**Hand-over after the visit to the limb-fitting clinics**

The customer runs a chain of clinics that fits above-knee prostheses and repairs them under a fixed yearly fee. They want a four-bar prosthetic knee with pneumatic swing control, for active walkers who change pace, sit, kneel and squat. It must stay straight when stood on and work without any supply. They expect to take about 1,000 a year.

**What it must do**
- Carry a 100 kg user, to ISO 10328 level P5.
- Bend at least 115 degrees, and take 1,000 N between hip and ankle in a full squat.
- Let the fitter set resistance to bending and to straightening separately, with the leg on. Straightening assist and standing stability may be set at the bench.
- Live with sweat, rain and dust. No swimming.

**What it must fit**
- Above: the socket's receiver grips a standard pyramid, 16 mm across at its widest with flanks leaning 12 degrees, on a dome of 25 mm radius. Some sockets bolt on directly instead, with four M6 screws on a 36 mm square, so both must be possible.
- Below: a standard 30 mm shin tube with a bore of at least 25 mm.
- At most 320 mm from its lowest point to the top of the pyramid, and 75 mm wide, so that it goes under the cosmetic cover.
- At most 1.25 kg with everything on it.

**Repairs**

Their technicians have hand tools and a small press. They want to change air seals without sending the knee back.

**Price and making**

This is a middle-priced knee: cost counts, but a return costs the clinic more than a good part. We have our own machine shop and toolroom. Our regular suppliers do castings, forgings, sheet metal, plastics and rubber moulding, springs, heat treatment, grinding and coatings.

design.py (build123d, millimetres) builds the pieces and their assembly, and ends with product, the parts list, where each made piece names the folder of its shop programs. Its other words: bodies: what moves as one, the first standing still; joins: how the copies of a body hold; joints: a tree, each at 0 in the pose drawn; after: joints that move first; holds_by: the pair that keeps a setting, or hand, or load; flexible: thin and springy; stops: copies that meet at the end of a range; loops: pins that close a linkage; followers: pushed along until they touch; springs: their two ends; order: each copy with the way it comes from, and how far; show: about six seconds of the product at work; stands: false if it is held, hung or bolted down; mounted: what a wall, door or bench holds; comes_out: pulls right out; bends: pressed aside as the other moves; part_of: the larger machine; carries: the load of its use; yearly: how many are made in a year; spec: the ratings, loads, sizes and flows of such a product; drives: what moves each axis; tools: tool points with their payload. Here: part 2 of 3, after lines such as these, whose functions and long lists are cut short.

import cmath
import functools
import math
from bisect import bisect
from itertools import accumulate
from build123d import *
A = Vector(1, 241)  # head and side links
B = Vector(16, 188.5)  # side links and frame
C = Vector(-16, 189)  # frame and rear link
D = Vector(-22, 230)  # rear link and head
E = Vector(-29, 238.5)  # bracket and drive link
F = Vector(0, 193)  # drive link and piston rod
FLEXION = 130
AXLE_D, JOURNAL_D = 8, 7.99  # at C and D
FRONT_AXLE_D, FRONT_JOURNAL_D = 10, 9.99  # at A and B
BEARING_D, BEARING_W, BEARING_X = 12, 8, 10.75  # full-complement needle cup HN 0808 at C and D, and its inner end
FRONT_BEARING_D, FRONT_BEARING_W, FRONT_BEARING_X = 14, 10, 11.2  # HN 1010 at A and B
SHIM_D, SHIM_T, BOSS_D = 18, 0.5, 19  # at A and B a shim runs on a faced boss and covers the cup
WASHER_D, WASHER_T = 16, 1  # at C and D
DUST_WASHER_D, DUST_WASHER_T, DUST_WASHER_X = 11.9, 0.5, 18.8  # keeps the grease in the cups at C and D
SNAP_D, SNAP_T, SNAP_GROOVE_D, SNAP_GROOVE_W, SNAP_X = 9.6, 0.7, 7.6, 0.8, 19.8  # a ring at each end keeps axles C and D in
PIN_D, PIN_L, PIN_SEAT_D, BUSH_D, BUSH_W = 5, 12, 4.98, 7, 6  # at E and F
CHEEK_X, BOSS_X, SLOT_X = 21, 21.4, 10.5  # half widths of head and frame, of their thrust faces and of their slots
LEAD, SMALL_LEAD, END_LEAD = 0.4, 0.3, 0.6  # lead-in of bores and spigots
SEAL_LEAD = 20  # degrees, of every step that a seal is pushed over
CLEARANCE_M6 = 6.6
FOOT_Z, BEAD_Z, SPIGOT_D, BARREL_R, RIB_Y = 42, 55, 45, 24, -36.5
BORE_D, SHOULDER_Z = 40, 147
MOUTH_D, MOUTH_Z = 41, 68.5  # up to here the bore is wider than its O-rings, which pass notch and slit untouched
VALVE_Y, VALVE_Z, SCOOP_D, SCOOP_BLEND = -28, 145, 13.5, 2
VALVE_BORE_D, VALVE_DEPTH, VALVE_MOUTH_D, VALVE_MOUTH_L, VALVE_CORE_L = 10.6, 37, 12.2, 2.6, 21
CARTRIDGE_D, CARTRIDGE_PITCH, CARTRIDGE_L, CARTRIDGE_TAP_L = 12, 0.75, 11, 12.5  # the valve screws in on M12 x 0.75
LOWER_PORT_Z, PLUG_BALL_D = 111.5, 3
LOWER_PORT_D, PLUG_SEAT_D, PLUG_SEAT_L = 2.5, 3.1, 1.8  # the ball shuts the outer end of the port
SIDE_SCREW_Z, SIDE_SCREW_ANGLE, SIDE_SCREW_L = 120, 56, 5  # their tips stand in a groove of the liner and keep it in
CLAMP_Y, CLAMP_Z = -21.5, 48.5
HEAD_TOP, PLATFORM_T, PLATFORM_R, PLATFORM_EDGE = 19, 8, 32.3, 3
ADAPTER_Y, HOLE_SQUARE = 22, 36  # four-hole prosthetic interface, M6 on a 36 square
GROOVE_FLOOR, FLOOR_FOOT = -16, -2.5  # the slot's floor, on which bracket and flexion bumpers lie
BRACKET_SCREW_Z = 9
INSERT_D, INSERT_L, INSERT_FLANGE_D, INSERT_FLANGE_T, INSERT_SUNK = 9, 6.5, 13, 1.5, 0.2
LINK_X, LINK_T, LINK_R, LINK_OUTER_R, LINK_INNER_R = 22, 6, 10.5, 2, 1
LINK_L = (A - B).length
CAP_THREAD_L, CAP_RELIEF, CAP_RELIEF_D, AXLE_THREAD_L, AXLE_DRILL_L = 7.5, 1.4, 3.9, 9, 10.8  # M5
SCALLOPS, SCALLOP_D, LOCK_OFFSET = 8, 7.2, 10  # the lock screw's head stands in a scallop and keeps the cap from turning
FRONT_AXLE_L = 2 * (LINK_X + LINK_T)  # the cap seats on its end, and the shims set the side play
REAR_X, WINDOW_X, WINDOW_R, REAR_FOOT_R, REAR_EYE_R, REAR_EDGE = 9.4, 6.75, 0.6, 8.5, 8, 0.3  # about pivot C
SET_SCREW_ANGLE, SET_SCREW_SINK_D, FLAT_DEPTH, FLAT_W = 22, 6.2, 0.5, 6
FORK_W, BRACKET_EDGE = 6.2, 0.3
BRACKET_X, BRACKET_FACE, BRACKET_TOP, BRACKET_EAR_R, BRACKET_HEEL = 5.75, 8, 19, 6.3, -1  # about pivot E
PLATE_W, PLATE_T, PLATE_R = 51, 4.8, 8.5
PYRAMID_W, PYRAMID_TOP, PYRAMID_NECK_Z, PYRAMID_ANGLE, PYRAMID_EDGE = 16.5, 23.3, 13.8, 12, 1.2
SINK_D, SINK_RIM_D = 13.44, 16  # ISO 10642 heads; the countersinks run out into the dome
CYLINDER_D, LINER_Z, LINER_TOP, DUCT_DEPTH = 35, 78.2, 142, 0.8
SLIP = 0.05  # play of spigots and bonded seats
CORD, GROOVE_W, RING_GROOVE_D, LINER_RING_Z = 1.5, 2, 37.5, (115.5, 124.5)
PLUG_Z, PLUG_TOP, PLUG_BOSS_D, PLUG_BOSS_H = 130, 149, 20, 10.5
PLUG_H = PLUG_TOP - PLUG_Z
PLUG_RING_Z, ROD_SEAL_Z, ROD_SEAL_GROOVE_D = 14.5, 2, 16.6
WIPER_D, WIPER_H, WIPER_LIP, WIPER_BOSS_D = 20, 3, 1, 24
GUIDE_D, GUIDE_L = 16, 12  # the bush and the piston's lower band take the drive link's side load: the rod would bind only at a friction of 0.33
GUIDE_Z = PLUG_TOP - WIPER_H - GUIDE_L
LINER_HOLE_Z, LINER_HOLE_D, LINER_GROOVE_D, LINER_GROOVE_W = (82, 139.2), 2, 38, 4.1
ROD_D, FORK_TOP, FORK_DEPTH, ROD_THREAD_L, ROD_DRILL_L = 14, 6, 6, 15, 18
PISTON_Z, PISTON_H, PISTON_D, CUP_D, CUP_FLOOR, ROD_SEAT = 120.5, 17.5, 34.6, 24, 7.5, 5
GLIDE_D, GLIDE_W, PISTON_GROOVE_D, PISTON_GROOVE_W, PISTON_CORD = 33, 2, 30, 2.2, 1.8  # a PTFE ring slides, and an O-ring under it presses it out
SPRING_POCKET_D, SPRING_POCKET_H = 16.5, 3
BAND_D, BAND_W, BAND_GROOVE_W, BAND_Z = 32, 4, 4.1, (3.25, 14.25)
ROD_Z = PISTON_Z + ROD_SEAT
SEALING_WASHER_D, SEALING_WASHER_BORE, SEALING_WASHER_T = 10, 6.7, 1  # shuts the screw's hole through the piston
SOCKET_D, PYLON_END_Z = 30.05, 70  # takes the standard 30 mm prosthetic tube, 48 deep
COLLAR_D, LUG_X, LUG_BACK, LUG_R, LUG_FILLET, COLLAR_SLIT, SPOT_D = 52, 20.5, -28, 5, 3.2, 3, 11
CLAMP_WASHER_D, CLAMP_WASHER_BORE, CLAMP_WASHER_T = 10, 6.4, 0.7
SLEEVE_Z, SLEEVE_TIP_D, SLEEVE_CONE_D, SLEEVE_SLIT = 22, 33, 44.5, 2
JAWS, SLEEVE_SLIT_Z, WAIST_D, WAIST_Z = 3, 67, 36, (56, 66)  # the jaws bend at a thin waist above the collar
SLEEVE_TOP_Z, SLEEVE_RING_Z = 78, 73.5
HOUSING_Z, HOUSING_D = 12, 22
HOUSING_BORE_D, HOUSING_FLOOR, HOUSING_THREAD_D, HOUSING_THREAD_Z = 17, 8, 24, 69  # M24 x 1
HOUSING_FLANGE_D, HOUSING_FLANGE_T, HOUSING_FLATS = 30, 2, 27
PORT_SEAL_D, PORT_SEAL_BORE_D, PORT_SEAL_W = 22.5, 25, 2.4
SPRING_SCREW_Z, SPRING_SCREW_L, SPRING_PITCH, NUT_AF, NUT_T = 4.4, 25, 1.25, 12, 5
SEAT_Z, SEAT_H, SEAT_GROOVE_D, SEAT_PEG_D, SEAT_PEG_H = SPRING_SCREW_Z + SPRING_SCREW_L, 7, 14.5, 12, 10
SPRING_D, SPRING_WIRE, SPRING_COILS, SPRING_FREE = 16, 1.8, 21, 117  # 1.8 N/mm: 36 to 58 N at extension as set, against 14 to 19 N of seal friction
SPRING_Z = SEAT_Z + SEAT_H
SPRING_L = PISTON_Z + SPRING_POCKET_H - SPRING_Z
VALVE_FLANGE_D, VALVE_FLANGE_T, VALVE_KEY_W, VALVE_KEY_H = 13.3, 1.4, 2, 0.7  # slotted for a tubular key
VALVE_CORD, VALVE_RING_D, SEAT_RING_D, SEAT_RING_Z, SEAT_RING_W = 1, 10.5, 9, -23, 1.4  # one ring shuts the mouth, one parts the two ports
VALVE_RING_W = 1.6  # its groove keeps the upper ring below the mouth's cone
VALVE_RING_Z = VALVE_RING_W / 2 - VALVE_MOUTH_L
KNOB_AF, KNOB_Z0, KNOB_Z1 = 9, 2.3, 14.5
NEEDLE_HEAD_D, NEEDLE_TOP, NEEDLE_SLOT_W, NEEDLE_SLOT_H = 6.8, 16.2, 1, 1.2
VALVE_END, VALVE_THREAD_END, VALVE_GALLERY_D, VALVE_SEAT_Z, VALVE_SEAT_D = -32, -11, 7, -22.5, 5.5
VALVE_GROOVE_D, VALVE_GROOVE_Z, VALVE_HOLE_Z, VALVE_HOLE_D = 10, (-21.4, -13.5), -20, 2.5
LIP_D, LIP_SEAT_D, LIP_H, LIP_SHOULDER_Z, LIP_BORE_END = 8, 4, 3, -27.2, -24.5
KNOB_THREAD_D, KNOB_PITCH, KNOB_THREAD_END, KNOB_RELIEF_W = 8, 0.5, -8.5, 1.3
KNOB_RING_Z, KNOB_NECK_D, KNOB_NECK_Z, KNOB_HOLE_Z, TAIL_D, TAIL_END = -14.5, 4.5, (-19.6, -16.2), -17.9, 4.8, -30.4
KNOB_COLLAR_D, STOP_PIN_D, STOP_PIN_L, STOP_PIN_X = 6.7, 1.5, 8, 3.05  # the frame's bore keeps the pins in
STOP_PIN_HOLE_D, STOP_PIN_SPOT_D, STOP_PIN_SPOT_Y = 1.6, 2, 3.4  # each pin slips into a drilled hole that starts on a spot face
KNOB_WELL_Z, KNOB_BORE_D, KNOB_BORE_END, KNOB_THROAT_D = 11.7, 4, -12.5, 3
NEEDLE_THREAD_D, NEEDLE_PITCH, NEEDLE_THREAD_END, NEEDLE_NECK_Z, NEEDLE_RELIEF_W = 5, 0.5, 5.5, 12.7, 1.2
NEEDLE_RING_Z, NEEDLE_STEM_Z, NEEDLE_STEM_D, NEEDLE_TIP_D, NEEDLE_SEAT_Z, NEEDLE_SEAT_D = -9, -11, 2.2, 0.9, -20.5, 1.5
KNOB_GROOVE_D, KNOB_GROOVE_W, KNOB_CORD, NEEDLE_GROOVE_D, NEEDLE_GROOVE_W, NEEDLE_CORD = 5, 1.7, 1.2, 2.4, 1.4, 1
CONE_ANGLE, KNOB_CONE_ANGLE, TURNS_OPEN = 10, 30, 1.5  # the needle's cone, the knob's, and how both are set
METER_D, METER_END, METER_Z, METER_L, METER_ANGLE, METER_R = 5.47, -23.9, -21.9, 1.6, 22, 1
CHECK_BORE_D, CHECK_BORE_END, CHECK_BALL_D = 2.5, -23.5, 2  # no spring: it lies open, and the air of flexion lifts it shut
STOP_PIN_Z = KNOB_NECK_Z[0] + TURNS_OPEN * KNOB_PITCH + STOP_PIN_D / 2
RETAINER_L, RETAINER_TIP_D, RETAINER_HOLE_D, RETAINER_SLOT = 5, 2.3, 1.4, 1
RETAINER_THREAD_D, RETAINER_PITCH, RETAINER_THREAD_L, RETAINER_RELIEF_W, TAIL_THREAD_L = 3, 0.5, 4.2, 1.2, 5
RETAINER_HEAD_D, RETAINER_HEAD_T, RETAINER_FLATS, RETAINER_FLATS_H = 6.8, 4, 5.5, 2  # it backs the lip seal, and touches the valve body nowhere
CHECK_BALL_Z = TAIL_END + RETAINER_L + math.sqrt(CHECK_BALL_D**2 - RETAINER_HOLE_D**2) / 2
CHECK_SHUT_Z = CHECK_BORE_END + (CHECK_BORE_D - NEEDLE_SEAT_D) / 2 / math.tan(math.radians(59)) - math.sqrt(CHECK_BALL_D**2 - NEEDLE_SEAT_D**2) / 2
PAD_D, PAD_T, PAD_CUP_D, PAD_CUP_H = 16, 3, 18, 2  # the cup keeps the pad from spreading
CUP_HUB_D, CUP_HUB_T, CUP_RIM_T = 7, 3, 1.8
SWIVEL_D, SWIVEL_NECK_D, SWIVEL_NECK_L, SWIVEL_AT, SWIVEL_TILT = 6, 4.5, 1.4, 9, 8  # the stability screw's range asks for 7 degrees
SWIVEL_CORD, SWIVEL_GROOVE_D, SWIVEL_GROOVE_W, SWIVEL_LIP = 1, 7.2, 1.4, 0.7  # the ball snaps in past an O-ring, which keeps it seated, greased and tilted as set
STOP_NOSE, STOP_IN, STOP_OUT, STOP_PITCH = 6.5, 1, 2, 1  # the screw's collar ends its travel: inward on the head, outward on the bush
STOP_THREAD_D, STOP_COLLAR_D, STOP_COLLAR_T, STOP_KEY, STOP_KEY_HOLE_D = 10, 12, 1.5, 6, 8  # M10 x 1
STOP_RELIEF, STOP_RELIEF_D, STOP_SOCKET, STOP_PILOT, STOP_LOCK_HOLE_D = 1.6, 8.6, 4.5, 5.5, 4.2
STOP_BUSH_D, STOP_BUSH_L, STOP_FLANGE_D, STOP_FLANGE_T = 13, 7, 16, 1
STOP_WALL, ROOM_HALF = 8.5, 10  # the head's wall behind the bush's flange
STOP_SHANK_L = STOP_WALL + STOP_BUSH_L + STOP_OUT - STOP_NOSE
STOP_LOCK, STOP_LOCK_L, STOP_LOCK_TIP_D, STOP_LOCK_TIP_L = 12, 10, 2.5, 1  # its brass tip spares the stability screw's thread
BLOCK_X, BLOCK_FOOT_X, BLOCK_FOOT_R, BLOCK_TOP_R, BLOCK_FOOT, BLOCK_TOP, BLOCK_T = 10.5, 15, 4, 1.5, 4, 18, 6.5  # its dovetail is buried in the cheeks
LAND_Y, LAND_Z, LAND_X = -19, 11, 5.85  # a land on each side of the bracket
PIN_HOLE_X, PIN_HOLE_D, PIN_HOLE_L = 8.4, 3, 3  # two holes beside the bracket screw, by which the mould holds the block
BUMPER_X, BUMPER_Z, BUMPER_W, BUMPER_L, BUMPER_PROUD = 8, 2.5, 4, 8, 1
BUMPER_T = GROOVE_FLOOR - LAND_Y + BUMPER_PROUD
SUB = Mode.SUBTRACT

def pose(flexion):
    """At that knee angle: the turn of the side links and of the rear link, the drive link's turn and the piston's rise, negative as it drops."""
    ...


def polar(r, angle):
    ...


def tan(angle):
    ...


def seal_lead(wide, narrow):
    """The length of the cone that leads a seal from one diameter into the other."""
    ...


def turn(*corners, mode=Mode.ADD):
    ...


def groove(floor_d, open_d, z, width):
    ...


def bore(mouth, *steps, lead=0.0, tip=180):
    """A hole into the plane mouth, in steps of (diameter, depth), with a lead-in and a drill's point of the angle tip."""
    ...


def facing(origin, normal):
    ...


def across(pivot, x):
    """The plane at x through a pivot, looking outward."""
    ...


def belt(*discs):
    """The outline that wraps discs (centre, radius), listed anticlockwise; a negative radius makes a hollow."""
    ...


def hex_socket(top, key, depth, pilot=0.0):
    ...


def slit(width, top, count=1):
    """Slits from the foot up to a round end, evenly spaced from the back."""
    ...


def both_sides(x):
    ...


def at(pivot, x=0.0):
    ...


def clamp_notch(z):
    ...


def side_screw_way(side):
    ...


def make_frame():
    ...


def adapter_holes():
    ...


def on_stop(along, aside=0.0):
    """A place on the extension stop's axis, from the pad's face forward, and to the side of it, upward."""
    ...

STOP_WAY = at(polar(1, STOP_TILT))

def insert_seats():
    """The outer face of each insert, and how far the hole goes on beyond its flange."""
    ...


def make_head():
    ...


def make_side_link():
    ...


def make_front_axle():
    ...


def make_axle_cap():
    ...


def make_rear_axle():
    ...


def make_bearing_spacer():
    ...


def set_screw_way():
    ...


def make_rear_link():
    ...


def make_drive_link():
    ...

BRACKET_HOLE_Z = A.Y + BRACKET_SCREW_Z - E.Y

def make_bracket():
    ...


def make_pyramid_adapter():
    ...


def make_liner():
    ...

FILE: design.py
def make_top_plug():
    spigot, rim, way = CYLINDER_D - SLIP, BORE_D - SLIP, ROD_D + 0.2
    low, high, seat, ledge = (z - PLUG_Z for z in (LINER_TOP, SHOULDER_Z, GUIDE_Z, GUIDE_Z + GUIDE_L))
    with BuildPart() as plug:
        turn((way, 0, SMALL_LEAD), (PLUG_BOSS_D, 0, 0.6), (PLUG_BOSS_D, PLUG_BOSS_H), (spigot, PLUG_BOSS_H, LEAD), (spigot, low), (rim, low, SMALL_LEAD), (rim, high, LEAD), (WIPER_BOSS_D, high),
             (WIPER_BOSS_D, PLUG_H, END_LEAD), (WIPER_D, PLUG_H, SMALL_LEAD), (WIPER_D, ledge), (GUIDE_D, ledge, LEAD), (GUIDE_D, seat), (way, seat))
        groove(RING_GROOVE_D, BORE_D, PLUG_RING_Z, GROOVE_W)
        groove(ROD_SEAL_GROOVE_D, ROD_D, ROD_SEAL_Z, GROOVE_W)
    return plug.part


def make_piston_rod():
    pin, outside, tip = F.Y - ROD_Z, ROD_D - SLIP, ROD_D - 1
    with BuildPart() as rod:
        turn((0, 0), (tip, 0), (outside, seal_lead(outside, tip)), (outside, pin + FORK_TOP, 1.5), (0, pin + FORK_TOP))
        with Locations((0, 0, pin - FORK_DEPTH)):
            Box(FORK_W, ROD_D + 1, 20, align=(Align.CENTER, Align.CENTER, Align.MIN), mode=SUB)
        bore(across(Vector(0, pin), ROD_D / 2), (PIN_SEAT_D, ROD_D + 1), lead=END_LEAD)
        bore(facing((0, 0, 0), (0, 0, -1)), (6, ROD_THREAD_L), (5, ROD_DRILL_L), lead=SMALL_LEAD, tip=118)
    return rod.part


def make_piston():
    with BuildPart() as piston:
        turn((CLEARANCE_M6, SPRING_POCKET_H), (SPRING_POCKET_D, SPRING_POCKET_H), (SPRING_POCKET_D, 0, LEAD), (PISTON_D, 0, LEAD), (PISTON_D, PISTON_H, LEAD), (CUP_D, PISTON_H, LEAD), (CUP_D, CUP_FLOOR), (ROD_D, CUP_FLOOR, 0.3), (ROD_D, ROD_SEAT), (CLEARANCE_M6, ROD_SEAT))
        groove(PISTON_GROOVE_D, CYLINDER_D, PISTON_H / 2, PISTON_GROOVE_W)
        for z in BAND_Z:
            groove(BAND_D, CYLINDER_D, z, BAND_GROOVE_W)
    return piston.part


def tube(outside, inside, length):
    with BuildPart() as ring:
        turn((inside, 0), (outside, 0), (outside, length), (inside, length))
    return ring.part


def make_extension_spring():
    return tube(SPRING_D, SPRING_D - 2 * SPRING_WIRE, SPRING_L)


# ---------------------------------------------------------------- pylon clamp and extension assist
COLLAR_H = BEAD_Z - FOOT_Z


def collar_outline():
    with BuildSketch() as outline:
        Circle(COLLAR_D / 2)
        Rectangle(2 * LUG_X, -LUG_BACK, align=(Align.CENTER, Align.MAX))
        fillet([v for v in outline.vertices() if LUG_BACK + 1 < v.Y < -1], LUG_FILLET)
        fillet(outline.vertices().group_by(Axis.Y)[0], 1)
    return outline.sketch.face()


def make_collar():
    with BuildPart() as collar:
        extrude(collar_outline(), amount=COLLAR_H, dir=(0, 0, 1))
        with BuildSketch(Plane.YZ):  # the lugs are rounded above and below
            with Locations((LUG_BACK, COLLAR_H / 2)):
                RectangleRounded(80, COLLAR_H, LUG_R, align=(Align.MIN, Align.CENTER))
        extrude(amount=COLLAR_D, both=True, mode=Mode.INTERSECT)
        screw = Vector(CLAMP_Y, CLAMP_Z - FOOT_Z)
        bore(across(screw, COLLAR_D / 2), (SPOT_D, COLLAR_D / 2 - LUG_X), (CLEARANCE_M6, COLLAR_D / 2), (6, COLLAR_D))
        bore(Plane.XY.offset(COLLAR_H), (SPIGOT_D, COLLAR_H), lead=END_LEAD)
        Box(COLLAR_SLIT, 40, 3 * COLLAR_H, align=(Align.CENTER, Align.MAX, Align.CENTER), mode=SUB)
    return collar.part


def make_pylon_sleeve():
    foot, top, end, low, high = (z - SLEEVE_Z for z in (FOOT_Z, SLEEVE_TOP_Z, PYLON_END_Z, *WAIST_Z))
    with BuildPart() as sleeve:
        turn((SOCKET_D, 0, LEAD), (SLEEVE_TIP_D, 0), (SLEEVE_CONE_D, foot - 0.5), (SLEEVE_CONE_D, foot), (MOUTH_D - SLIP, foot), (MOUTH_D - SLIP, low - 1), (BORE_D - SLIP, low), (BORE_D - SLIP, top, 0.8),
             (PORT_SEAL_BORE_D, top, 0.3), (PORT_SEAL_BORE_D, top - PORT_SEAL_W), (HOUSING_THREAD_D, top - PORT_SEAL_W), (HOUSING_THREAD_D, end), (SOCKET_D, end))
        groove(RING_GROOVE_D, BORE_D, SLEEVE_RING_Z - SLEEVE_Z, GROOVE_W)
        groove(WAIST_D, BORE_D, (low + high) / 2, high - low)
        slit(SLEEVE_SLIT, SLEEVE_SLIT_Z - SLEEVE_Z, JAWS)
        clamp_notch(CLAMP_Z - SLEEVE_Z)
    return sleeve.part


def make_spring_housing():
    start, flange = HOUSING_THREAD_Z - HOUSING_Z, SLEEVE_TOP_Z - HOUSING_Z
    top, neck = flange + HOUSING_FLANGE_T, flange - PORT_SEAL_W
    with BuildPart() as housing:
        turn((8, 0), (HOUSING_D, 0, 0.6), (HOUSING_D, start), (HOUSING_THREAD_D, start + 1), (HOUSING_THREAD_D, neck), (PORT_SEAL_D, neck), (PORT_SEAL_D, flange), (HOUSING_FLANGE_D, flange), (HOUSING_FLANGE_D, top, 0.3), (HOUSING_BORE_D, top, 0.8), (HOUSING_BORE_D, HOUSING_FLOOR), (8, HOUSING_FLOOR))
        Box(HOUSING_FLANGE_D + 1, HOUSING_FLATS, 3 * top, mode=Mode.INTERSECT)
    return housing.part


def make_spring_seat():
    with BuildPart() as seat:
        outside = HOUSING_BORE_D - 0.2
        turn((0, 0), (outside, 0, 0.6), (outside, SEAT_H, 0.3), (SEAT_PEG_D, SEAT_H), (SEAT_PEG_D, SEAT_H + SEAT_PEG_H, 1.5), (0, SEAT_H + SEAT_PEG_H))
        groove(SEAT_GROOVE_D, HOUSING_BORE_D, SEAT_H / 2, GROOVE_W)
    return seat.part


# ---------------------------------------------------------------- valve
def cone_z(d, seat_d, seat_z, pitch, angle):
    """Where a needle's cone, standing open, has that diameter."""
    return seat_z + TURNS_OPEN * pitch + (d - seat_d) / 2 / tan(angle)


def make_valve_body():
    outside, (low, high), top = VALVE_BORE_D - SLIP, VALVE_GROOVE_Z, Plane.XY.offset(VALVE_FLANGE_T)
    with BuildPart() as body:
        turn((0, VALVE_END), (outside, VALVE_END, LEAD), (outside, -CARTRIDGE_L), (CARTRIDGE_D, 0.7 - CARTRIDGE_L), (CARTRIDGE_D, 0), (VALVE_FLANGE_D, 0), (VALVE_FLANGE_D, VALVE_FLANGE_T), (0, VALVE_FLANGE_T))
        groove(VALVE_RING_D, CARTRIDGE_D + 1, VALVE_RING_Z, VALVE_RING_W)
        groove(VALVE_GROOVE_D, VALVE_BORE_D, (low + high) / 2, high - low)
        groove(SEAT_RING_D, VALVE_BORE_D, SEAT_RING_Z, SEAT_RING_W)
        depths = [VALVE_FLANGE_T - z for z in (VALVE_THREAD_END, VALVE_SEAT_Z, VALVE_END)]
        bore(top, *zip((KNOB_THREAD_D, VALVE_GALLERY_D, VALVE_SEAT_D), depths))
        bore(top, (KNOB_THREAD_D - KNOB_PITCH, depths[0] + 2 * KNOB_PITCH), tip=2 * SEAL_LEAD)
        bore(facing((0, 0, VALVE_END), (0, 0, -1)), (LIP_D, LIP_BORE_END - VALVE_END), lead=SMALL_LEAD)
        bore(facing((0, VALVE_BORE_D, VALVE_HOLE_Z), (0, 1, 0)), (VALVE_HOLE_D, 2 * VALVE_BORE_D))
        for x in both_sides(STOP_PIN_X):
            bore(facing((x, VALVE_BORE_D, STOP_PIN_Z), (0, 1, 0)), (STOP_PIN_SPOT_D, VALVE_BORE_D - STOP_PIN_SPOT_Y), (STOP_PIN_HOLE_D, 2 * VALVE_BORE_D))
        with Locations(top):
            Box(VALVE_FLANGE_D + 1, VALVE_KEY_W, 2 * VALVE_KEY_H, mode=SUB)
    return body.part


def metering_flat():
    """The centres of the two round ends of the knob's sloping flat."""
    start = Vector(METER_D / 2, METER_Z) + polar(METER_R, -METER_ANGLE)
    return start, start + polar(METER_L, 270 - METER_ANGLE)


def make_flexion_knob():
    """A hollow needle: its flat throttles flexion and its cone shuts it off; its bore takes the extension needle and the ball check."""
    corners, stem, top = KNOB_AF / math.cos(math.radians(30)) - 0.2, VALVE_GALLERY_D - 2 * SLIP, Plane.XY.offset(KNOB_Z1)
    plug = [(TAIL_D, METER_END), (METER_D, METER_END + SMALL_LEAD), *((d, cone_z(d, VALVE_SEAT_D, VALVE_SEAT_Z, KNOB_PITCH, KNOB_CONE_ANGLE)) for d in (METER_D, KNOB_COLLAR_D))]
    low, high = KNOB_NECK_Z
    with BuildPart() as knob:
        turn((0, TAIL_END), (LIP_SEAT_D, TAIL_END, 0.2), (LIP_SEAT_D, LIP_SHOULDER_Z), (TAIL_D, LIP_SHOULDER_Z), *plug, (KNOB_COLLAR_D, high), (stem, high + SMALL_LEAD), (stem, KNOB_THREAD_END), (KNOB_THREAD_D, KNOB_THREAD_END + 0.5), (KNOB_THREAD_D, KNOB_Z0), (corners, KNOB_Z0, 0.7), (corners, KNOB_Z1, 0.6), (0, KNOB_Z1))
        with BuildSketch():
            RegularPolygon(KNOB_AF / 2, 6, major_radius=False)
        extrude(amount=40, both=True, mode=Mode.INTERSECT)
        extrude(Plane.YZ * belt(*((centre, METER_R) for centre in metering_flat())), amount=METER_D, both=True, mode=SUB)
        groove(stem, KNOB_THREAD_D + 0.2, KNOB_Z0 - KNOB_RELIEF_W / 2, KNOB_RELIEF_W)
        groove(KNOB_GROOVE_D, VALVE_GALLERY_D, KNOB_RING_Z, KNOB_GROOVE_W)
        groove(KNOB_NECK_D, VALVE_GALLERY_D, (low + high) / 2, high - low)
        depths = [KNOB_Z1 - z for z in (KNOB_WELL_Z, NEEDLE_THREAD_END - 1.5, KNOB_BORE_END, NEEDLE_SEAT_Z, CHECK_BORE_END)]
        bore(top, *zip((NEEDLE_HEAD_D + 0.2, NEEDLE_THREAD_D, KNOB_BORE_D, KNOB_THROAT_D, NEEDLE_SEAT_D), depths))
        bore(top, (NEEDLE_THREAD_D - NEEDLE_PITCH, depths[1] + 2 * NEEDLE_PITCH), tip=2 * SEAL_LEAD)
        bore(facing((0, 0, TAIL_END), (0, 0, -1)), (RETAINER_THREAD_D, TAIL_THREAD_L), (CHECK_BORE_D, CHECK_BORE_END - TAIL_END), tip=118)
        bore(facing((0, KNOB_AF, KNOB_HOLE_Z), (0, 1, 0)), (NEEDLE_SEAT_D, 2 * KNOB_AF))
    return knob.part

def make_extension_needle():
    land = KNOB_BORE_D - 2 * SLIP
    cone = [(d, cone_z(d, NEEDLE_SEAT_D, NEEDLE_SEAT_Z, NEEDLE_PITCH, CONE_ANGLE)) for d in (NEEDLE_TIP_D, NEEDLE_STEM_D)]
    with BuildPart() as needle:
        turn((0, cone[0][1]), *cone, (NEEDLE_STEM_D, NEEDLE_STEM_Z), (land, NEEDLE_STEM_Z, 0.3), (land, NEEDLE_THREAD_END), (NEEDLE_THREAD_D, NEEDLE_THREAD_END + 0.4), (NEEDLE_THREAD_D, NEEDLE_NECK_Z), (NEEDLE_HEAD_D, NEEDLE_NECK_Z), (NEEDLE_HEAD_D, NEEDLE_TOP, 0.5), (0, NEEDLE_TOP))
        groove(land, NEEDLE_THREAD_D + 1, NEEDLE_NECK_Z - NEEDLE_RELIEF_W / 2, NEEDLE_RELIEF_W)
        groove(NEEDLE_GROOVE_D, KNOB_BORE_D, NEEDLE_RING_Z, NEEDLE_GROOVE_W)
        with Locations((0, 0, NEEDLE_TOP)):
            Box(NEEDLE_HEAD_D + 1, NEEDLE_SLOT_W, 2 * NEEDLE_SLOT_H, mode=SUB)
    return needle.part


def make_check_retainer():
    foot = -RETAINER_HEAD_T
    spigot = [(RETAINER_THREAD_D, 0), (RETAINER_THREAD_D, RETAINER_THREAD_L - 0.3), (RETAINER_TIP_D, RETAINER_THREAD_L), (RETAINER_TIP_D, RETAINER_L)]
    with BuildPart() as retainer:
        turn((RETAINER_HOLE_D, foot), (RETAINER_HEAD_D, foot), (RETAINER_HEAD_D, 0), *spigot, (RETAINER_HOLE_D, RETAINER_L))
        groove(RETAINER_TIP_D, RETAINER_THREAD_D + 1, RETAINER_RELIEF_W / 2, RETAINER_RELIEF_W)
        with Locations(*((0, y, foot) for y in both_sides(RETAINER_FLATS / 2 + 1))):  # flats take a spanner
            Box(RETAINER_HEAD_D, 2, 2 * RETAINER_FLATS_H, mode=SUB)
        with Locations((0, 0, RETAINER_L)):  # a slot lets it past the resting ball
            Box(RETAINER_HEAD_D, RETAINER_SLOT, 2 * RETAINER_SLOT, mode=SUB)
    return retainer.part


# ---------------------------------------------------------------- stops
def make_stop_bush():
    with BuildPart() as bush:
        outside = STOP_BUSH_D - SLIP
        turn((STOP_THREAD_D, -STOP_FLANGE_T), (STOP_FLANGE_D, -STOP_FLANGE_T), (STOP_FLANGE_D, 0), (outside, 0), (outside, STOP_BUSH_L, LEAD), (STOP_THREAD_D, STOP_BUSH_L))
        bore(facing((STOP_BUSH_D, 0, STOP_LOCK - STOP_WALL), (1, 0, 0)), (STOP_LOCK_HOLE_D, STOP_BUSH_D))
    return bush.part


def make_stability_screw():
    tail, centre = STOP_SHANK_L + STOP_COLLAR_T, SWIVEL_AT - STOP_NOSE
    with BuildPart() as screw:
        turn((0, 0), (STOP_THREAD_D, 0, 0.7), (STOP_THREAD_D, STOP_SHANK_L), (STOP_COLLAR_D, STOP_SHANK_L), (STOP_COLLAR_D, tail, SMALL_LEAD), (0, tail))
        groove(STOP_RELIEF_D, STOP_THREAD_D + 1, STOP_SHANK_L - STOP_RELIEF / 2, STOP_RELIEF)
        bore(facing((0, 0, 0), (0, 0, -1)), (SWIVEL_D, centre), lead=SMALL_LEAD)
        groove(SWIVEL_GROOVE_D, SWIVEL_D - 1, SWIVEL_LIP + SWIVEL_GROOVE_W / 2, SWIVEL_GROOVE_W)
        with Locations((0, 0, centre)):  # the ball's seat
            Sphere(SWIVEL_D / 2, mode=SUB)
        hex_socket(tail, STOP_KEY, STOP_SOCKET, STOP_PILOT)
    return screw.part


def make_swivel_cup():
    with BuildPart() as cup:
        rim, hub = PAD_T - PAD_CUP_H, PAD_T + CUP_HUB_T
        turn((0, rim), (PAD_CUP_D, rim), (PAD_CUP_D, PAD_T + CUP_RIM_T), (CUP_HUB_D, hub), (SWIVEL_NECK_D, hub), (SWIVEL_NECK_D, SWIVEL_AT), (0, SWIVEL_AT))
        with Locations((0, 0, SWIVEL_AT)):
            Sphere((SWIVEL_D - SLIP) / 2)
        groove(SWIVEL_NECK_D, CUP_HUB_D, hub + SWIVEL_NECK_L / 2, SWIVEL_NECK_L)
        bore(facing((0, 0, rim), (0, 0, -1)), (PAD_D + 2 * SLIP, PAD_CUP_H))
    return cup.part


def make_extension_bumper():
    with BuildPart() as pad:
        with BuildSketch():
            Circle(PAD_D / 2)
        extrude(amount=PAD_T)
    return pad.part


def flexion_stop_outline():
    foot = [(Vector(x, BLOCK_FOOT + BLOCK_FOOT_R), BLOCK_FOOT_R) for x in both_sides(BLOCK_FOOT_R - BLOCK_FOOT_X)]
    top = [(Vector(x, BLOCK_TOP - BLOCK_TOP_R), BLOCK_TOP_R) for x in both_sides(BLOCK_X - BLOCK_TOP_R)]
    return Plane.XZ.offset(-LAND_Y) * belt(*foot, *top)


def flexion_stop_blank():
    with BuildPart() as block:
        extrude(flexion_stop_outline(), amount=GROOVE_FLOOR + BLOCK_T - LAND_Y, dir=(0, 1, 0))
        with Locations((0, GROOVE_FLOOR, LAND_Z)):  # all but the two lands is milled down to the slot's floor
            Box(3 * BLOCK_FOOT_X, 10, 20, align=(Align.CENTER, Align.MAX, Align.MAX), mode=SUB)
            Box(2 * LAND_X, 10, 20, align=(Align.CENTER, Align.MAX, Align.CENTER), mode=SUB)
    return block.part


def make_flexion_stop():
    with BuildPart() as block:
        add(flexion_stop_blank())
        bore(facing((0, GROOVE_FLOOR, BRACKET_SCREW_Z), (0, -1, 0)), (6, BLOCK_T))
        for x in both_sides(PIN_HOLE_X):
            bore(facing((x, GROOVE_FLOOR, BRACKET_SCREW_Z), (0, -1, 0)), (PIN_HOLE_D, PIN_HOLE_L), tip=140)
    return block.part


def make_flexion_bumper():
    with BuildPart() as bumper:
        with BuildSketch():
            Rectangle(BUMPER_W, BUMPER_T)
        extrude(amount=BUMPER_L)
    return bumper.part


# ---------------------------------------------------------------- bought parts
def shank(d, length):
    tip = min(0.6, 0.12 * d)
    turn((0, 0), (d, 0), (d, -length, tip), (0, -length))


def button_screw(d, length, head_d, head_h, key):
    with BuildPart() as screw:
        shank(d, length)
        with BuildSketch(Plane.XZ):
            with BuildLine():
                rim, crest = (head_d / 2, 0.15 * head_h), (0.2 * head_d, head_h)
                Polyline(rim, (head_d / 2, 0), (0, 0), (0, head_h), crest)
                RadiusArc(crest, rim, 0.55 * head_d)
            make_face()
        revolve(axis=Axis.Z)
        hex_socket(head_h, key, 0.6 * head_h)
    return screw.part


def cap_screw(d, length, head_d, head_h, key, knurls=0):
    with BuildPart() as screw:
        shank(d, length)
        turn((0, 0), (head_d, 0), (head_d, head_h, 0.05 * head_d), (0, head_h))
        if knurls:
            with BuildSketch(Plane.XY.offset(0.15 * head_h)):
                with PolarLocations(head_d / 2 + 0.15, knurls):
                    Rectangle(0.5, 0.5, rotation=45)
            extrude(amount=head_h, mode=SUB)
        hex_socket(head_h, key, 0.55 * head_h)
    return screw.part


def countersunk_screw(d, length, key):
    with BuildPart() as screw:
        shank(d, length)
        turn((0, 0), (SINK_D, 0), (d, (d - SINK_D) / 2), (0, (d - SINK_D) / 2))
        hex_socket(0, key, 2.6)
    return screw.part


def set_screw(d, length, key):
    with BuildPart() as screw:
        shank(d, length)
        hex_socket(0, key, 1.95)
    return screw.part


def make_stability_lock_screw():
    with BuildPart() as screw:
        add(set_screw(4, STOP_LOCK_L - STOP_LOCK_TIP_L, 2))
        turn((0, -STOP_LOCK_L), (STOP_LOCK_TIP_D, -STOP_LOCK_L), (STOP_LOCK_TIP_D, STOP_LOCK_TIP_L - STOP_LOCK_L), (0, STOP_LOCK_TIP_L - STOP_LOCK_L))
    return screw.part


def dowel(d, length):
    with BuildPart() as pin:
        turn((0, 0), (d, 0, 0.1 * d), (d, length, 0.1 * d), (0, length))
    return pin.part


def o_ring(inside, cord):
    with BuildPart() as ring:
        Torus((inside + cord) / 2, cord / 2)
    return ring.part


def ball(d):
    with BuildPart() as sphere:
        Sphere(d / 2)
    return sphere.part


def needle_bearing(axle, outside, width):
    # The cup with its lips, and the needles' envelope between them
    with BuildPart() as bearing:
        lip, way = axle + 0.6, axle + 0.02
        turn((lip, 0), (outside, 0, LEAD), (outside, width, LEAD), (lip, width), (lip, width - 1), (way, width - 1), (way, 1), (lip, 1))
    return bearing.part


def make_insert():
    # Drawn without its knurl
    flange = INSERT_FLANGE_T - INSERT_L
    with BuildPart() as insert:
        turn((6, 0), (INSERT_D, 0), (INSERT_D, flange), (INSERT_FLANGE_D, flange), (INSERT_FLANGE_D, -INSERT_L), (6, -INSERT_L))
    return insert.part


def make_lock_nut():
    with BuildPart() as nut:
        turn((8, 0), (NUT_AF, 0), (NUT_AF + 2, 0.6), (NUT_AF + 2, NUT_T - 0.6), (NUT_AF, NUT_T), (8, NUT_T))
        with BuildSketch():
            RegularPolygon(NUT_AF / 2, 6, major_radius=False)
        extrude(amount=NUT_T, mode=Mode.INTERSECT)
    return nut.part


def make_lip_seal():
    with BuildPart() as seal:
        turn((LIP_SEAT_D + 0.3, 0), (LIP_D - 0.3, 0), (LIP_D + 0.2, LIP_H), (LIP_D - 0.8, LIP_H), (LIP_D - 1.6, 1.2), (LIP_SEAT_D + 1.6, 1.2), (LIP_SEAT_D + 0.8, LIP_H), (LIP_SEAT_D - 0.2, LIP_H))
    return seal.part


def make_rod_wiper():
    # Drawn without its steel case
    with BuildPart() as wiper:
        top = WIPER_H + WIPER_LIP
        turn((ROD_D + 1, 0), (WIPER_D, 0, SMALL_LEAD), (WIPER_D, WIPER_H), (ROD_D + 2.5, WIPER_H), (ROD_D + 0.6, top), (ROD_D - 0.3, top), (ROD_D + 1, WIPER_H / 2))
    return wiper.part


def split_ring(outside, inside, length, gap):
    with BuildPart() as ring:
        add(tube(outside, inside, length))
        Box(gap, outside, 3 * length, align=(Align.CENTER, Align.MIN, Align.CENTER), mode=SUB)
    return ring.part


# ---------------------------------------------------------------- places
def up(z):
    return Location((0, 0, z))


def in_valve(z=0.0):
    return Location((0, VALVE_Y, VALVE_Z + z))


def in_head(origin, normal, x_dir=(1, 0, 0)):
    return Location(Plane(origin=at(A) + Vector(origin), x_dir=x_dir, z_dir=normal))


def in_stop(along):
    return in_head(at(on_stop(along)), STOP_WAY)


def on_axle(pivot, x):
    return [Location(across(pivot, side)) for side in both_sides(x)]


LINKS = [Location(Plane(origin=at((A + B) / 2, side * LINK_X), x_dir=at(A - B) * side, z_dir=(side, 0, 0))) for side in (1, -1)]
RIGHT, LEFT, FRONT, BACK, ABOVE, BELOW = (1, 0, 0), (-1, 0, 0), (0, 1, 0), (0, -1, 0), (0, 0, 1), (0, 0, -1)

if __name__ == "__main__":
    side_link, front_axle, axle_cap, rear_axle = make_side_link(), make_front_axle(), make_axle_cap(), make_rear_axle()
    bearing, front_bearing = needle_bearing(AXLE_D, BEARING_D, BEARING_W), needle_bearing(FRONT_AXLE_D, FRONT_BEARING_D, FRONT_BEARING_W)
    shim, washer = tube(SHIM_D, FRONT_AXLE_D + 0.1, SHIM_T), tube(WASHER_D, AXLE_D + 0.1, WASHER_T)
    dust_washer, snap_ring = tube(DUST_WASHER_D, AXLE_D, DUST_WASHER_T), split_ring(SNAP_D, SNAP_GROOVE_D, SNAP_T, 1)
    lock_screw, adapter_screw, side_screw = cap_screw(4, 5, 7, 2.8, 2.5), countersunk_screw(6, 12, 4), set_screw(4, SIDE_SCREW_L, 2)
    insert, eye_bush, pin, stop_pin = make_insert(), tube(BUSH_D, PIN_D + 0.04, BUSH_W), dowel(PIN_D, PIN_L), dowel(STOP_PIN_D, STOP_PIN_L)
    big_ring, band, bumper = o_ring(RING_GROOVE_D, CORD), split_ring(CYLINDER_D - SLIP, BAND_D, BAND_W, 2), make_flexion_bumper()
    assembly = Compound(children=[
        Location() * make_frame(),  # Frame-1
        Location(at(A)) * make_head(),  # Head-1
        in_head((0, ADAPTER_Y, HEAD_TOP), (0, 0, 1)) * make_pyramid_adapter(),  # Pyramid adapter-1
        *[in_head((x, y, HEAD_TOP + PLATE_T), (0, 0, 1)) * adapter_screw for x, y in adapter_holes()],  # Adapter screw
        *[Location(at(A)) * face.location * insert for face, _ in insert_seats()],  # Insert
        Location(at(A)) * make_flexion_stop(),  # Flexion stop-1
        *[place * side_link for place in LINKS],  # Side link
        *[place * Pos(-LINK_L / 2, 0, LINK_T) * front_axle for place in LINKS],  # Front axle
        *[place * Pos(LINK_L / 2, 0, LINK_T) * axle_cap for place in LINKS],  # Axle cap
        *[place * Pos(LINK_L / 2 - LOCK_OFFSET, 0, LINK_T) * lock_screw for place in LINKS],  # Lock screw
        *[place * front_bearing for pivot in (A, B) for place in on_axle(pivot, FRONT_BEARING_X)],  # Front needle bearing
        Location(across(B, 0)) * make_bearing_spacer(),  # Bearing spacer-1
        *[place * bearing for pivot in (C, D) for place in on_axle(pivot, BEARING_X)],  # Needle bearing
        *[place * shim for pivot in (A, B) for place in on_axle(pivot, (BOSS_X + LINK_X - SHIM_T) / 2)],  # Shim
        *[place * washer for pivot in (C, D) for place in on_axle(pivot, (REAR_X + SLOT_X - WASHER_T) / 2)],  # Thrust washer
        *[place * dust_washer for pivot in (C, D) for place in on_axle(pivot, DUST_WASHER_X)],  # Dust washer
        *[place * snap_ring for pivot in (C, D) for place in on_axle(pivot, SNAP_X - SNAP_T / 2)],  # Snap ring
        Location(at(C)) * make_rear_link(),  # Rear link-1
        Location(Plane(origin=at(C), x_dir=set_screw_way(), z_dir=(1, 0, 0))) * rear_axle,  # Rear axle-1
        Location(Plane(origin=at(D), x_dir=FRONT, z_dir=(1, 0, 0))) * rear_axle,  # Rear axle-2
        Location(facing(at(C) + set_screw_way() * (AXLE_D / 2 - FLAT_DEPTH + 5), set_screw_way())) * set_screw(5, 5, 2.5),  # Axle set screw-1
        Location(at(E)) * make_bracket(),  # Bracket-1
        Location(facing(at(E) + Vector(0, BRACKET_FACE, BRACKET_HOLE_Z), BACK)) * button_screw(6, 12, 10.5, 3.3, 4),  # Bracket screw-1
        Location(at(F)) * make_drive_link(),  # Drive link-1
        *[Location(facing(at(pivot, -BUSH_W / 2), (1, 0, 0))) * eye_bush for pivot in (E, F)],  # Eye bush
        *[Location(facing(at(pivot, -PIN_L / 2), (1, 0, 0))) * pin for pivot in (E, F)],  # Pin
        in_stop(STOP_WALL) * make_stop_bush(),  # Stop bush-1
        in_stop(STOP_NOSE) * make_stability_screw(),  # Stability screw-1
        in_stop(0) * make_swivel_cup(),  # Swivel cup-1
        in_stop(STOP_NOSE + SWIVEL_LIP + SWIVEL_CORD / 2) * o_ring(SWIVEL_GROOVE_D - 2 * SWIVEL_CORD, SWIVEL_CORD),  # Swivel O-ring-1
        in_stop(0) * make_extension_bumper(),  # Extension bumper-1
        in_head(at(on_stop(STOP_LOCK), STOP_THREAD_D / 2 + STOP_LOCK_L), RIGHT, FRONT) * make_stability_lock_screw(),  # Stability lock screw-1
        *[in_head((x, GROOVE_FLOOR - BUMPER_T / 2, BUMPER_Z - BUMPER_L / 2), ABOVE) * bumper for x in both_sides(BUMPER_X)],  # Flexion bumper
        up(LINER_Z) * make_liner(),  # Liner-1
        *[Location(facing(way * (LINER_GROOVE_D / 2 + SIDE_SCREW_L) + Vector(0, 0, SIDE_SCREW_Z), way)) * side_screw for way in map(side_screw_way, (1, -1))],  # Liner screw
        up(PLUG_Z) * make_top_plug(),  # Top plug-1
        up(GUIDE_Z) * tube(GUIDE_D, ROD_D, GUIDE_L),  # Rod guide-1
        up(PLUG_TOP - WIPER_H) * make_rod_wiper(),  # Rod wiper-1
        up(PLUG_Z + ROD_SEAL_Z) * o_ring(ROD_D, CORD),  # Rod seal-1
        *[up(z) * big_ring for z in (PLUG_Z + PLUG_RING_Z, *LINER_RING_Z, SLEEVE_RING_Z)],  # Cylinder O-ring
        up(ROD_Z) * make_piston_rod(),  # Piston rod-1
        up(PISTON_Z) * make_piston(),  # Piston-1
        up(PISTON_Z + PISTON_H / 2) * o_ring(PISTON_GROOVE_D, PISTON_CORD),  # Piston O-ring-1
        up(PISTON_Z + (PISTON_H - GLIDE_W) / 2) * tube(CYLINDER_D, GLIDE_D, GLIDE_W),  # Glide ring-1
        *[up(PISTON_Z + z - BAND_W / 2) * band for z in BAND_Z],  # Wear band
        up(PISTON_Z + SPRING_POCKET_H - SEALING_WASHER_T) * tube(SEALING_WASHER_D, SEALING_WASHER_BORE, SEALING_WASHER_T),  # Sealing washer-1
        Location(facing((0, 0, PISTON_Z + SPRING_POCKET_H - SEALING_WASHER_T), BELOW)) * button_screw(6, 16, 10.5, 3.3, 4),  # Piston screw-1
        up(SPRING_Z) * make_extension_spring(),  # Extension spring-1
        up(SLEEVE_Z) * make_pylon_sleeve(),  # Pylon sleeve-1
        up(HOUSING_Z) * make_spring_housing(),  # Spring housing-1
        up(SLEEVE_TOP_Z - PORT_SEAL_W / 2) * o_ring(PORT_SEAL_D, CORD),  # Housing O-ring-1
        up(SEAT_Z) * make_spring_seat(),  # Spring seat-1
        up(SEAT_Z + SEAT_H / 2) * o_ring(SEAT_GROOVE_D, CORD),  # Seat O-ring-1
        Location(facing((0, 0, SPRING_SCREW_Z), (0, 0, -1))) * button_screw(8, SPRING_SCREW_L, 14, SPRING_SCREW_Z, 5),  # Spring screw-1
        up(HOUSING_Z - NUT_T) * make_lock_nut(),  # Lock nut-1
        up(FOOT_Z) * make_collar(),  # Collar-1
        Location(across(Vector(CLAMP_Y, CLAMP_Z), LUG_X)) * tube(CLAMP_WASHER_D, CLAMP_WASHER_BORE, CLAMP_WASHER_T),  # Clamp washer-1
        Location(across(Vector(CLAMP_Y, CLAMP_Z), LUG_X + CLAMP_WASHER_T)) * cap_screw(6, 40, 10, 6, 5, knurls=36),  # Clamp screw-1
        in_valve() * make_valve_body(),  # Valve body-1
        in_valve(VALVE_RING_Z) * o_ring(VALVE_RING_D, VALVE_CORD),  # Valve O-ring-1
        in_valve(SEAT_RING_Z) * o_ring(SEAT_RING_D, VALVE_CORD),  # Port O-ring-1
        in_valve(TAIL_END) * make_lip_seal(),  # Flexion check seal-1
        in_valve() * Rot(0, 0, 12) * make_flexion_knob(),  # Flexion knob-1
        *[in_valve(STOP_PIN_Z) * Location(facing((x, -STOP_PIN_L / 2, 0), FRONT)) * stop_pin for x in both_sides(STOP_PIN_X)],  # Stop pin
        in_valve(KNOB_RING_Z) * o_ring(KNOB_GROOVE_D, KNOB_CORD),  # Knob O-ring-1
        in_valve() * make_extension_needle(),  # Extension needle-1
        in_valve(NEEDLE_RING_Z) * o_ring(NEEDLE_GROOVE_D, NEEDLE_CORD),  # Needle O-ring-1
        in_valve(CHECK_BALL_Z) * ball(CHECK_BALL_D),  # Check ball-1
        in_valve(TAIL_END) * make_check_retainer(),  # Check retainer-1
        Pos(0, RIB_Y + PLUG_SEAT_L - math.sqrt(PLUG_BALL_D**2 - LOWER_PORT_D**2) / 2, LOWER_PORT_Z) * ball(PLUG_BALL_D),  # Plug ball-1
    ])


def copies(name, *numbers):
    return [f"{name}-{n}" for n in numbers]


def made(name, material, finish, **more):
    return {name: {"folder": name.lower().replace(" ", "_"), "material": material, "finish": finish, **more}}


def thread(male, d, pitch, start, end, y=0):
    return {"male": male, "d": d, "pitch": pitch, "from": [0, y, start], "to": [0, y, end]}


def put(names, way, travel):
    return {"put": [names] if isinstance(names, str) else names, "from": list(way), "travel": travel}


def from_both_sides(name, first, travel):
    return [put(f"{name}-{first}", RIGHT, travel), put(f"{name}-{first + 1}", LEFT, travel)]


def stretched_on(*names):
    # Seals and split rings are stretched or folded into their grooves
    return {"put": list(names), "in_place": "opened"}


def proof_load(newtons, knee, ankle):
    """A static proof load of ISO 10328, level P5, by its offsets (aside, forward) at the knee and at the ankle, 420 lower."""
    top, way = Vector(*knee, A.Y), Vector(*ankle, -420) - Vector(*knee)
    return {"on": "Pyramid adapter-1", "newtons": newtons, "way": way.normalized(), "at": top + way * ((PYRAMID[2] - A.Y) / way.Z)}


STROKE = [min(pose(angle)[-1] for angle in range(FLEXION + 1)), 0]
SHUT, CHECK_LIFT = -360 * TURNS_OPEN, round(CHECK_SHUT_Z - CHECK_BALL_Z, 2)
STOP_RANGE = [-360 * STOP_IN / STOP_PITCH, 360 * STOP_OUT / STOP_PITCH]
NUT_GAP = HOUSING_Z - NUT_T - SPRING_SCREW_Z
NUT_ROOM = round(360 * NUT_GAP / SPRING_PITCH, 1)
PYRAMID = [0, A.X + ADAPTER_Y, A.Y + HEAD_TOP + PYRAMID_TOP]
LOWER_CHAMBER, UPPER_CHAMBER = ([CYLINDER_D / 2 - 3, 0, z] for z in (PISTON_Z - 20, PISTON_Z + PISTON_H + 1))
SPRING_AXIS = {"at": [0, 0, HOUSING_Z], "axis": ABOVE, "pitch": SPRING_PITCH}
VALVE_AXIS = {"at": [0, VALVE_Y, VALVE_Z], "axis": ABOVE}
GLOSS, SATIN = "#0c0d10 paint", "#101114 paint"

product = {
    "name": "Four-bar prosthetic knee with pneumatic swing control",
    "yearly": 1000,
    "pieces": {
        **made("Frame", "bakelite", GLOSS, threads=[thread(False, CARTRIDGE_D, CARTRIDGE_PITCH, VALVE_Z - VALVE_MOUTH_L, VALVE_Z - CARTRIDGE_TAP_L, VALVE_Y)]),
        **made("Head", "bakelite", GLOSS),
        **made("Side link", "aluminium 7075-T6", GLOSS),
        **made("Pyramid adapter", "stainless steel 420", "stainless steel"),
        **made("Rear link", "stainless steel 420", "stainless steel"),
        **made("Flexion stop", "stainless steel 420", "blackened steel"),
        **made("Drive link", "stainless steel 420", "stainless steel"),
        **made("Bracket", "stainless steel 420", "stainless steel"),
        **made("Front axle", "case-hardening steel 16MnCr5", "nickel", threads=[thread(False, 5, 0.8, -FRONT_AXLE_L, AXLE_THREAD_L - FRONT_AXLE_L)]),
        **made("Axle cap", "stainless steel 420", "stainless steel", threads=[thread(True, 5, 0.8, -CAP_RELIEF, -CAP_THREAD_L)]),
        **made("Rear axle", "bearing steel 100Cr6", "nickel"),
        **made("Bearing spacer", "aluminium 6061-T6", "black anodised aluminium"),
        **made("Liner", "aluminium 6061-T6", "anodised aluminium"),
        **made("Top plug", "aluminium 6061-T6", "black anodised aluminium"),
        **made("Piston rod", "aluminium 6061-T6", "anodised aluminium"),
        **made("Piston", "aluminium 6061-T6", "aluminium"),
        **made("Extension spring", "spring steel", "steel"),
        **made("Collar", "aluminium 7075-T6", GLOSS),
        **made("Pylon sleeve", "aluminium 6061-T6", SATIN, threads=[thread(False, HOUSING_THREAD_D, 1, PYLON_END_Z - SLEEVE_Z, SLEEVE_TOP_Z - PORT_SEAL_W - SLEEVE_Z)]),
        **made("Spring housing", "aluminium 6061-T6", SATIN, threads=[thread(True, HOUSING_THREAD_D, 1, HOUSING_THREAD_Z - HOUSING_Z, SLEEVE_TOP_Z - PORT_SEAL_W - HOUSING_Z), thread(False, 8, SPRING_PITCH, 0, HOUSING_FLOOR)]),
        **made("Spring seat", "acetal (POM)", "white plastic"),
        **made("Valve body", "brass C360", "brass", threads=[thread(True, CARTRIDGE_D, CARTRIDGE_PITCH, -VALVE_MOUTH_L, -CARTRIDGE_L), thread(False, KNOB_THREAD_D, KNOB_PITCH, VALVE_FLANGE_T, VALVE_THREAD_END)]),
        **made("Flexion knob", "stainless steel 303", "stainless steel", threads=[thread(True, KNOB_THREAD_D, KNOB_PITCH, KNOB_Z0 - KNOB_RELIEF_W, KNOB_THREAD_END), thread(False, NEEDLE_THREAD_D, NEEDLE_PITCH, KNOB_WELL_Z, NEEDLE_THREAD_END - 1.5), thread(False, RETAINER_THREAD_D, RETAINER_PITCH, TAIL_END, TAIL_END + TAIL_THREAD_L)]),
        **made("Extension needle", "brass C360", "brass", threads=[thread(True, NEEDLE_THREAD_D, NEEDLE_PITCH, NEEDLE_NECK_Z - NEEDLE_RELIEF_W, NEEDLE_THREAD_END)]),
        **made("Check retainer", "brass C360", "brass", threads=[thread(True, RETAINER_THREAD_D, RETAINER_PITCH, RETAINER_RELIEF_W, RETAINER_THREAD_L)]),

        **made("Stop bush", "stainless steel 303", "stainless steel", threads=[thread(False, STOP_THREAD_D, STOP_PITCH, -STOP_FLANGE_T, STOP_BUSH_L)]),
        **made("Stability screw", "stainless steel 303", "stainless steel", threads=[thread(True, STOP_THREAD_D, STOP_PITCH, 0, STOP_SHANK_L - STOP_RELIEF)]),
        **made("Swivel cup", "stainless steel 420", "stainless steel"),
        **made("Extension bumper", "TPU", "black rubber"),  # both bumpers are polyurethane of 95 Shore A
        **made("Flexion bumper", "TPU", "black rubber"),
        "Front needle bearing": {"bought": "full-complement drawn-cup needle bearing HN1010 10x14x10", "material": "bearing steel", "finish": "steel", "grams": 4.6},
        "Needle bearing": {"bought": "full-complement drawn-cup needle bearing HN0808 8x12x8", "material": "bearing steel", "finish": "steel", "grams": 3},
        "Shim": {"bought": "shim washer 10x18x0.5, stainless", "material": "stainless steel", "finish": "stainless steel", "grams": 0.7},
        "Dust washer": {"bought": "carbon-filled PTFE washer 8x11.9x0.5", "material": "PTFE", "finish": "black plastic", "grams": 0.1},
        "Snap ring": {"bought": "flat-wire snap ring for an 8 mm shaft, 7.6x9.6x0.7, stainless", "material": "stainless spring steel", "finish": "stainless steel", "grams": 0.15, "flexible": True},
        "Thrust washer": {"bought": "precision washer 8x16x1, hardened stainless", "material": "stainless steel", "finish": "stainless steel", "grams": 1.2},
        "Eye bush": {"bought": "wrapped bronze bush ISO 3547 5x7x6", "material": "bronze", "finish": "bronze", "grams": 0.9},
        "Rod guide": {"bought": "PTFE-lined wrapped bronze bush ISO 3547 14x16x12", "material": "bronze", "finish": "bronze", "grams": 4.2},
        "Rod wiper": {"bought": "metal-cased rod wiper 14x20x3/4 NBR", "material": "rubber NBR", "finish": "black rubber", "grams": 1.5},
        "Clamp washer": {"bought": "serrated safety washer M6 6.4x10x0.7", "material": "steel", "finish": "blackened steel", "grams": 0.25},  # drawn flat
        "Sealing washer": {"bought": "bonded seal M6 6.7x10x1, steel ring with NBR lip", "material": "steel", "finish": "zinc steel", "grams": 0.3},  # drawn without its lip
        "Wear band": {"bought": "split PTFE guide ring 35x32x4", "material": "PTFE", "finish": "brown plastic", "grams": 1.4, "flexible": True},
        "Glide ring": {"bought": "PTFE piston seal ring 35x33x2", "material": "PTFE", "finish": "brown plastic", "grams": 0.5, "flexible": True},
        "Flexion check seal": {"bought": "U-cup lip seal 4x8x3 NBR", "material": "rubber NBR", "finish": "black rubber", "grams": 0.1},
        "Insert": {"bought": "knurled mould-in threaded insert M6, 9 x 6.5 with a 13 flange, stainless", "material": "stainless steel", "finish": "stainless steel", "grams": 2.8, "threads": [thread(False, 6, 1, 0, -INSERT_L)]},
        "Lock screw": {"bought": "low-head socket screw DIN 7984 M4x5", "material": "steel", "finish": "blackened steel", "grams": 1.2, "threads": [thread(True, 4, 0.7, 0, -5)]},
        "Lock nut": {"bought": "small hexagon nut JIS B 1181 M8, 12 across flats", "material": "steel", "finish": "zinc steel", "grams": 2.9, "threads": [thread(False, 8, SPRING_PITCH, 0, NUT_T)]},
        "Pin": {"bought": f"ISO2338 {PIN_D}x{PIN_L}"},
        "Stop pin": {"bought": f"hardened stainless dowel pin ISO 8734 {STOP_PIN_D}x{STOP_PIN_L}", "material": "stainless steel", "finish": "stainless steel", "grams": 0.1},
        "Adapter screw": {"bought": "ISO10642 M6x12", "finish": "stainless steel"},
        "Bracket screw": {"bought": "ISO7380 M6x12", "finish": "blackened steel"},
        "Piston screw": {"bought": "ISO7380 M6x16", "finish": "blackened steel"},
        "Spring screw": {"bought": f"ISO7380 M8x{SPRING_SCREW_L}", "finish": "blackened steel"},
        "Clamp screw": {"bought": "ISO4762 M6x40", "finish": "blackened steel"},
        "Axle set screw": {"bought": "ISO4026 M5x5", "finish": "blackened steel"},
        "Stability lock screw": {"bought": "brass-tipped socket set screw M4x10", "material": "steel", "finish": "blackened steel", "grams": 0.7, "threads": [thread(True, 4, 0.7, 0, STOP_LOCK_TIP_L - STOP_LOCK_L)]},
        "Liner screw": {"bought": f"ISO4026 M4x{SIDE_SCREW_L}", "finish": "blackened steel"},
        "Cylinder O-ring": {"bought": f"ORING {RING_GROOVE_D}x{CORD}", "material": "rubber NBR"},
        "Piston O-ring": {"bought": f"ORING {PISTON_GROOVE_D}x{PISTON_CORD}", "material": "rubber NBR"},
        "Valve O-ring": {"bought": f"ORING {VALVE_RING_D}x{VALVE_CORD}", "material": "rubber NBR"},
        "Port O-ring": {"bought": f"ORING {SEAT_RING_D}x{VALVE_CORD}", "material": "rubber NBR"},
        "Rod seal": {"bought": f"ORING {ROD_D}x{CORD}", "material": "rubber NBR"},
        "Housing O-ring": {"bought": f"ORING {PORT_SEAL_D}x{CORD}", "material": "rubber NBR"},
        "Seat O-ring": {"bought": f"ORING {SEAT_GROOVE_D}x{CORD}", "material": "rubber NBR"},
        "Knob O-ring": {"bought": f"ORING {KNOB_GROOVE_D}x{KNOB_CORD}", "material": "rubber NBR"},
        "Needle O-ring": {"bought": f"ORING {NEEDLE_GROOVE_D}x{NEEDLE_CORD}", "material": "rubber NBR"},
        "Swivel O-ring": {"bought": f"ORING {SWIVEL_GROOVE_D - 2 * SWIVEL_CORD:g}x{SWIVEL_CORD}", "material": "rubber NBR"},
        "Check ball": {"bought": f"BALL {CHECK_BALL_D}"},
        "Plug ball": {"bought": f"BALL {PLUG_BALL_D}"},
    },
    "bodies": {
        "shin": ["Frame-1"],
        "side links": [*copies("Side link", 1, 2), *copies("Front axle", 1, 2), *copies("Axle cap", 1, 2), *copies("Lock screw", 1, 2), *copies("Shim", 1, 2, 3, 4)],
        "rear link": ["Rear link-1", *copies("Rear axle", 1, 2), "Axle set screw-1", *copies("Thrust washer", 1, 2, 3, 4), *copies("Dust washer", 1, 2, 3, 4), *copies("Snap ring", 1, 2, 3, 4)],
        "head": ["Head-1", "Pyramid adapter-1", *copies("Adapter screw", 1, 2, 3, 4), *copies("Insert", 1, 2, 3, 4), "Flexion stop-1", *copies("Front needle bearing", 1, 2), *copies("Needle bearing", 3, 4),
                 "Bracket-1", "Bracket screw-1", "Pin-1", "Stop bush-1", "Stability lock screw-1", *copies("Flexion bumper", 1, 2)],
        "stability screw": ["Stability screw-1", "Swivel O-ring-1"],
        "stop pad": ["Swivel cup-1", "Extension bumper-1"],
        "drive link": ["Drive link-1", *copies("Eye bush", 1, 2)],
        "piston": ["Piston rod-1", "Piston-1", "Sealing washer-1", "Piston screw-1", "Pin-2", "Piston O-ring-1", "Glide ring-1", *copies("Wear band", 1, 2)],
        "flexion knob": ["Flexion knob-1", "Knob O-ring-1", "Flexion check seal-1", "Check retainer-1"],
        "check ball": ["Check ball-1"],
        "extension needle": ["Extension needle-1", "Needle O-ring-1"],
        "spring screw": ["Spring screw-1"],
        "lock nut": ["Lock nut-1"],
        "spring seat": ["Spring seat-1", "Seat O-ring-1"],
    },
    "joins": [  # every thread but the clamp's and the settings' takes a threadlocker that can be undone, the valve body's and the check retainer's too
        *[[bearing, "Head-1", "press"] for bearing in copies("Front needle bearing", 1, 2) + copies("Needle bearing", 3, 4)],  # all eight are bonded as well as pressed
        *[[bearing, "Frame-1", "press"] for bearing in copies("Front needle bearing", 3, 4) + copies("Needle bearing", 1, 2)],
        *[["Head-1", insert, "overmould"] for insert in (*copies("Insert", 1, 2, 3, 4), "Flexion stop-1")],
        *[[f"Front axle-{n}", f"Side link-{n}", "press"] for n in (1, 2)],
        *[[bush, "Drive link-1", "press"] for bush in copies("Eye bush", 1, 2)],
        *[[bumper, "Head-1", "glue"] for bumper in copies("Flexion bumper", 1, 2)],
        ["Rod guide-1", "Top plug-1", "press"], ["Rod wiper-1", "Top plug-1", "press"], ["Rear axle-2", "Rear link-1", "press"],
        ["Pin-1", "Bracket-1", "press"], ["Pin-2", "Piston rod-1", "press"],
        ["Plug ball-1", "Frame-1", "glue"], ["Bearing spacer-1", "Frame-1", "glue"], ["Stop bush-1", "Head-1", "glue"], ["Extension bumper-1", "Swivel cup-1", "glue"],
        ["Collar-1", "Frame-1", "clamp"], ["Frame-1", "Pylon sleeve-1", "clamp"],
    ],
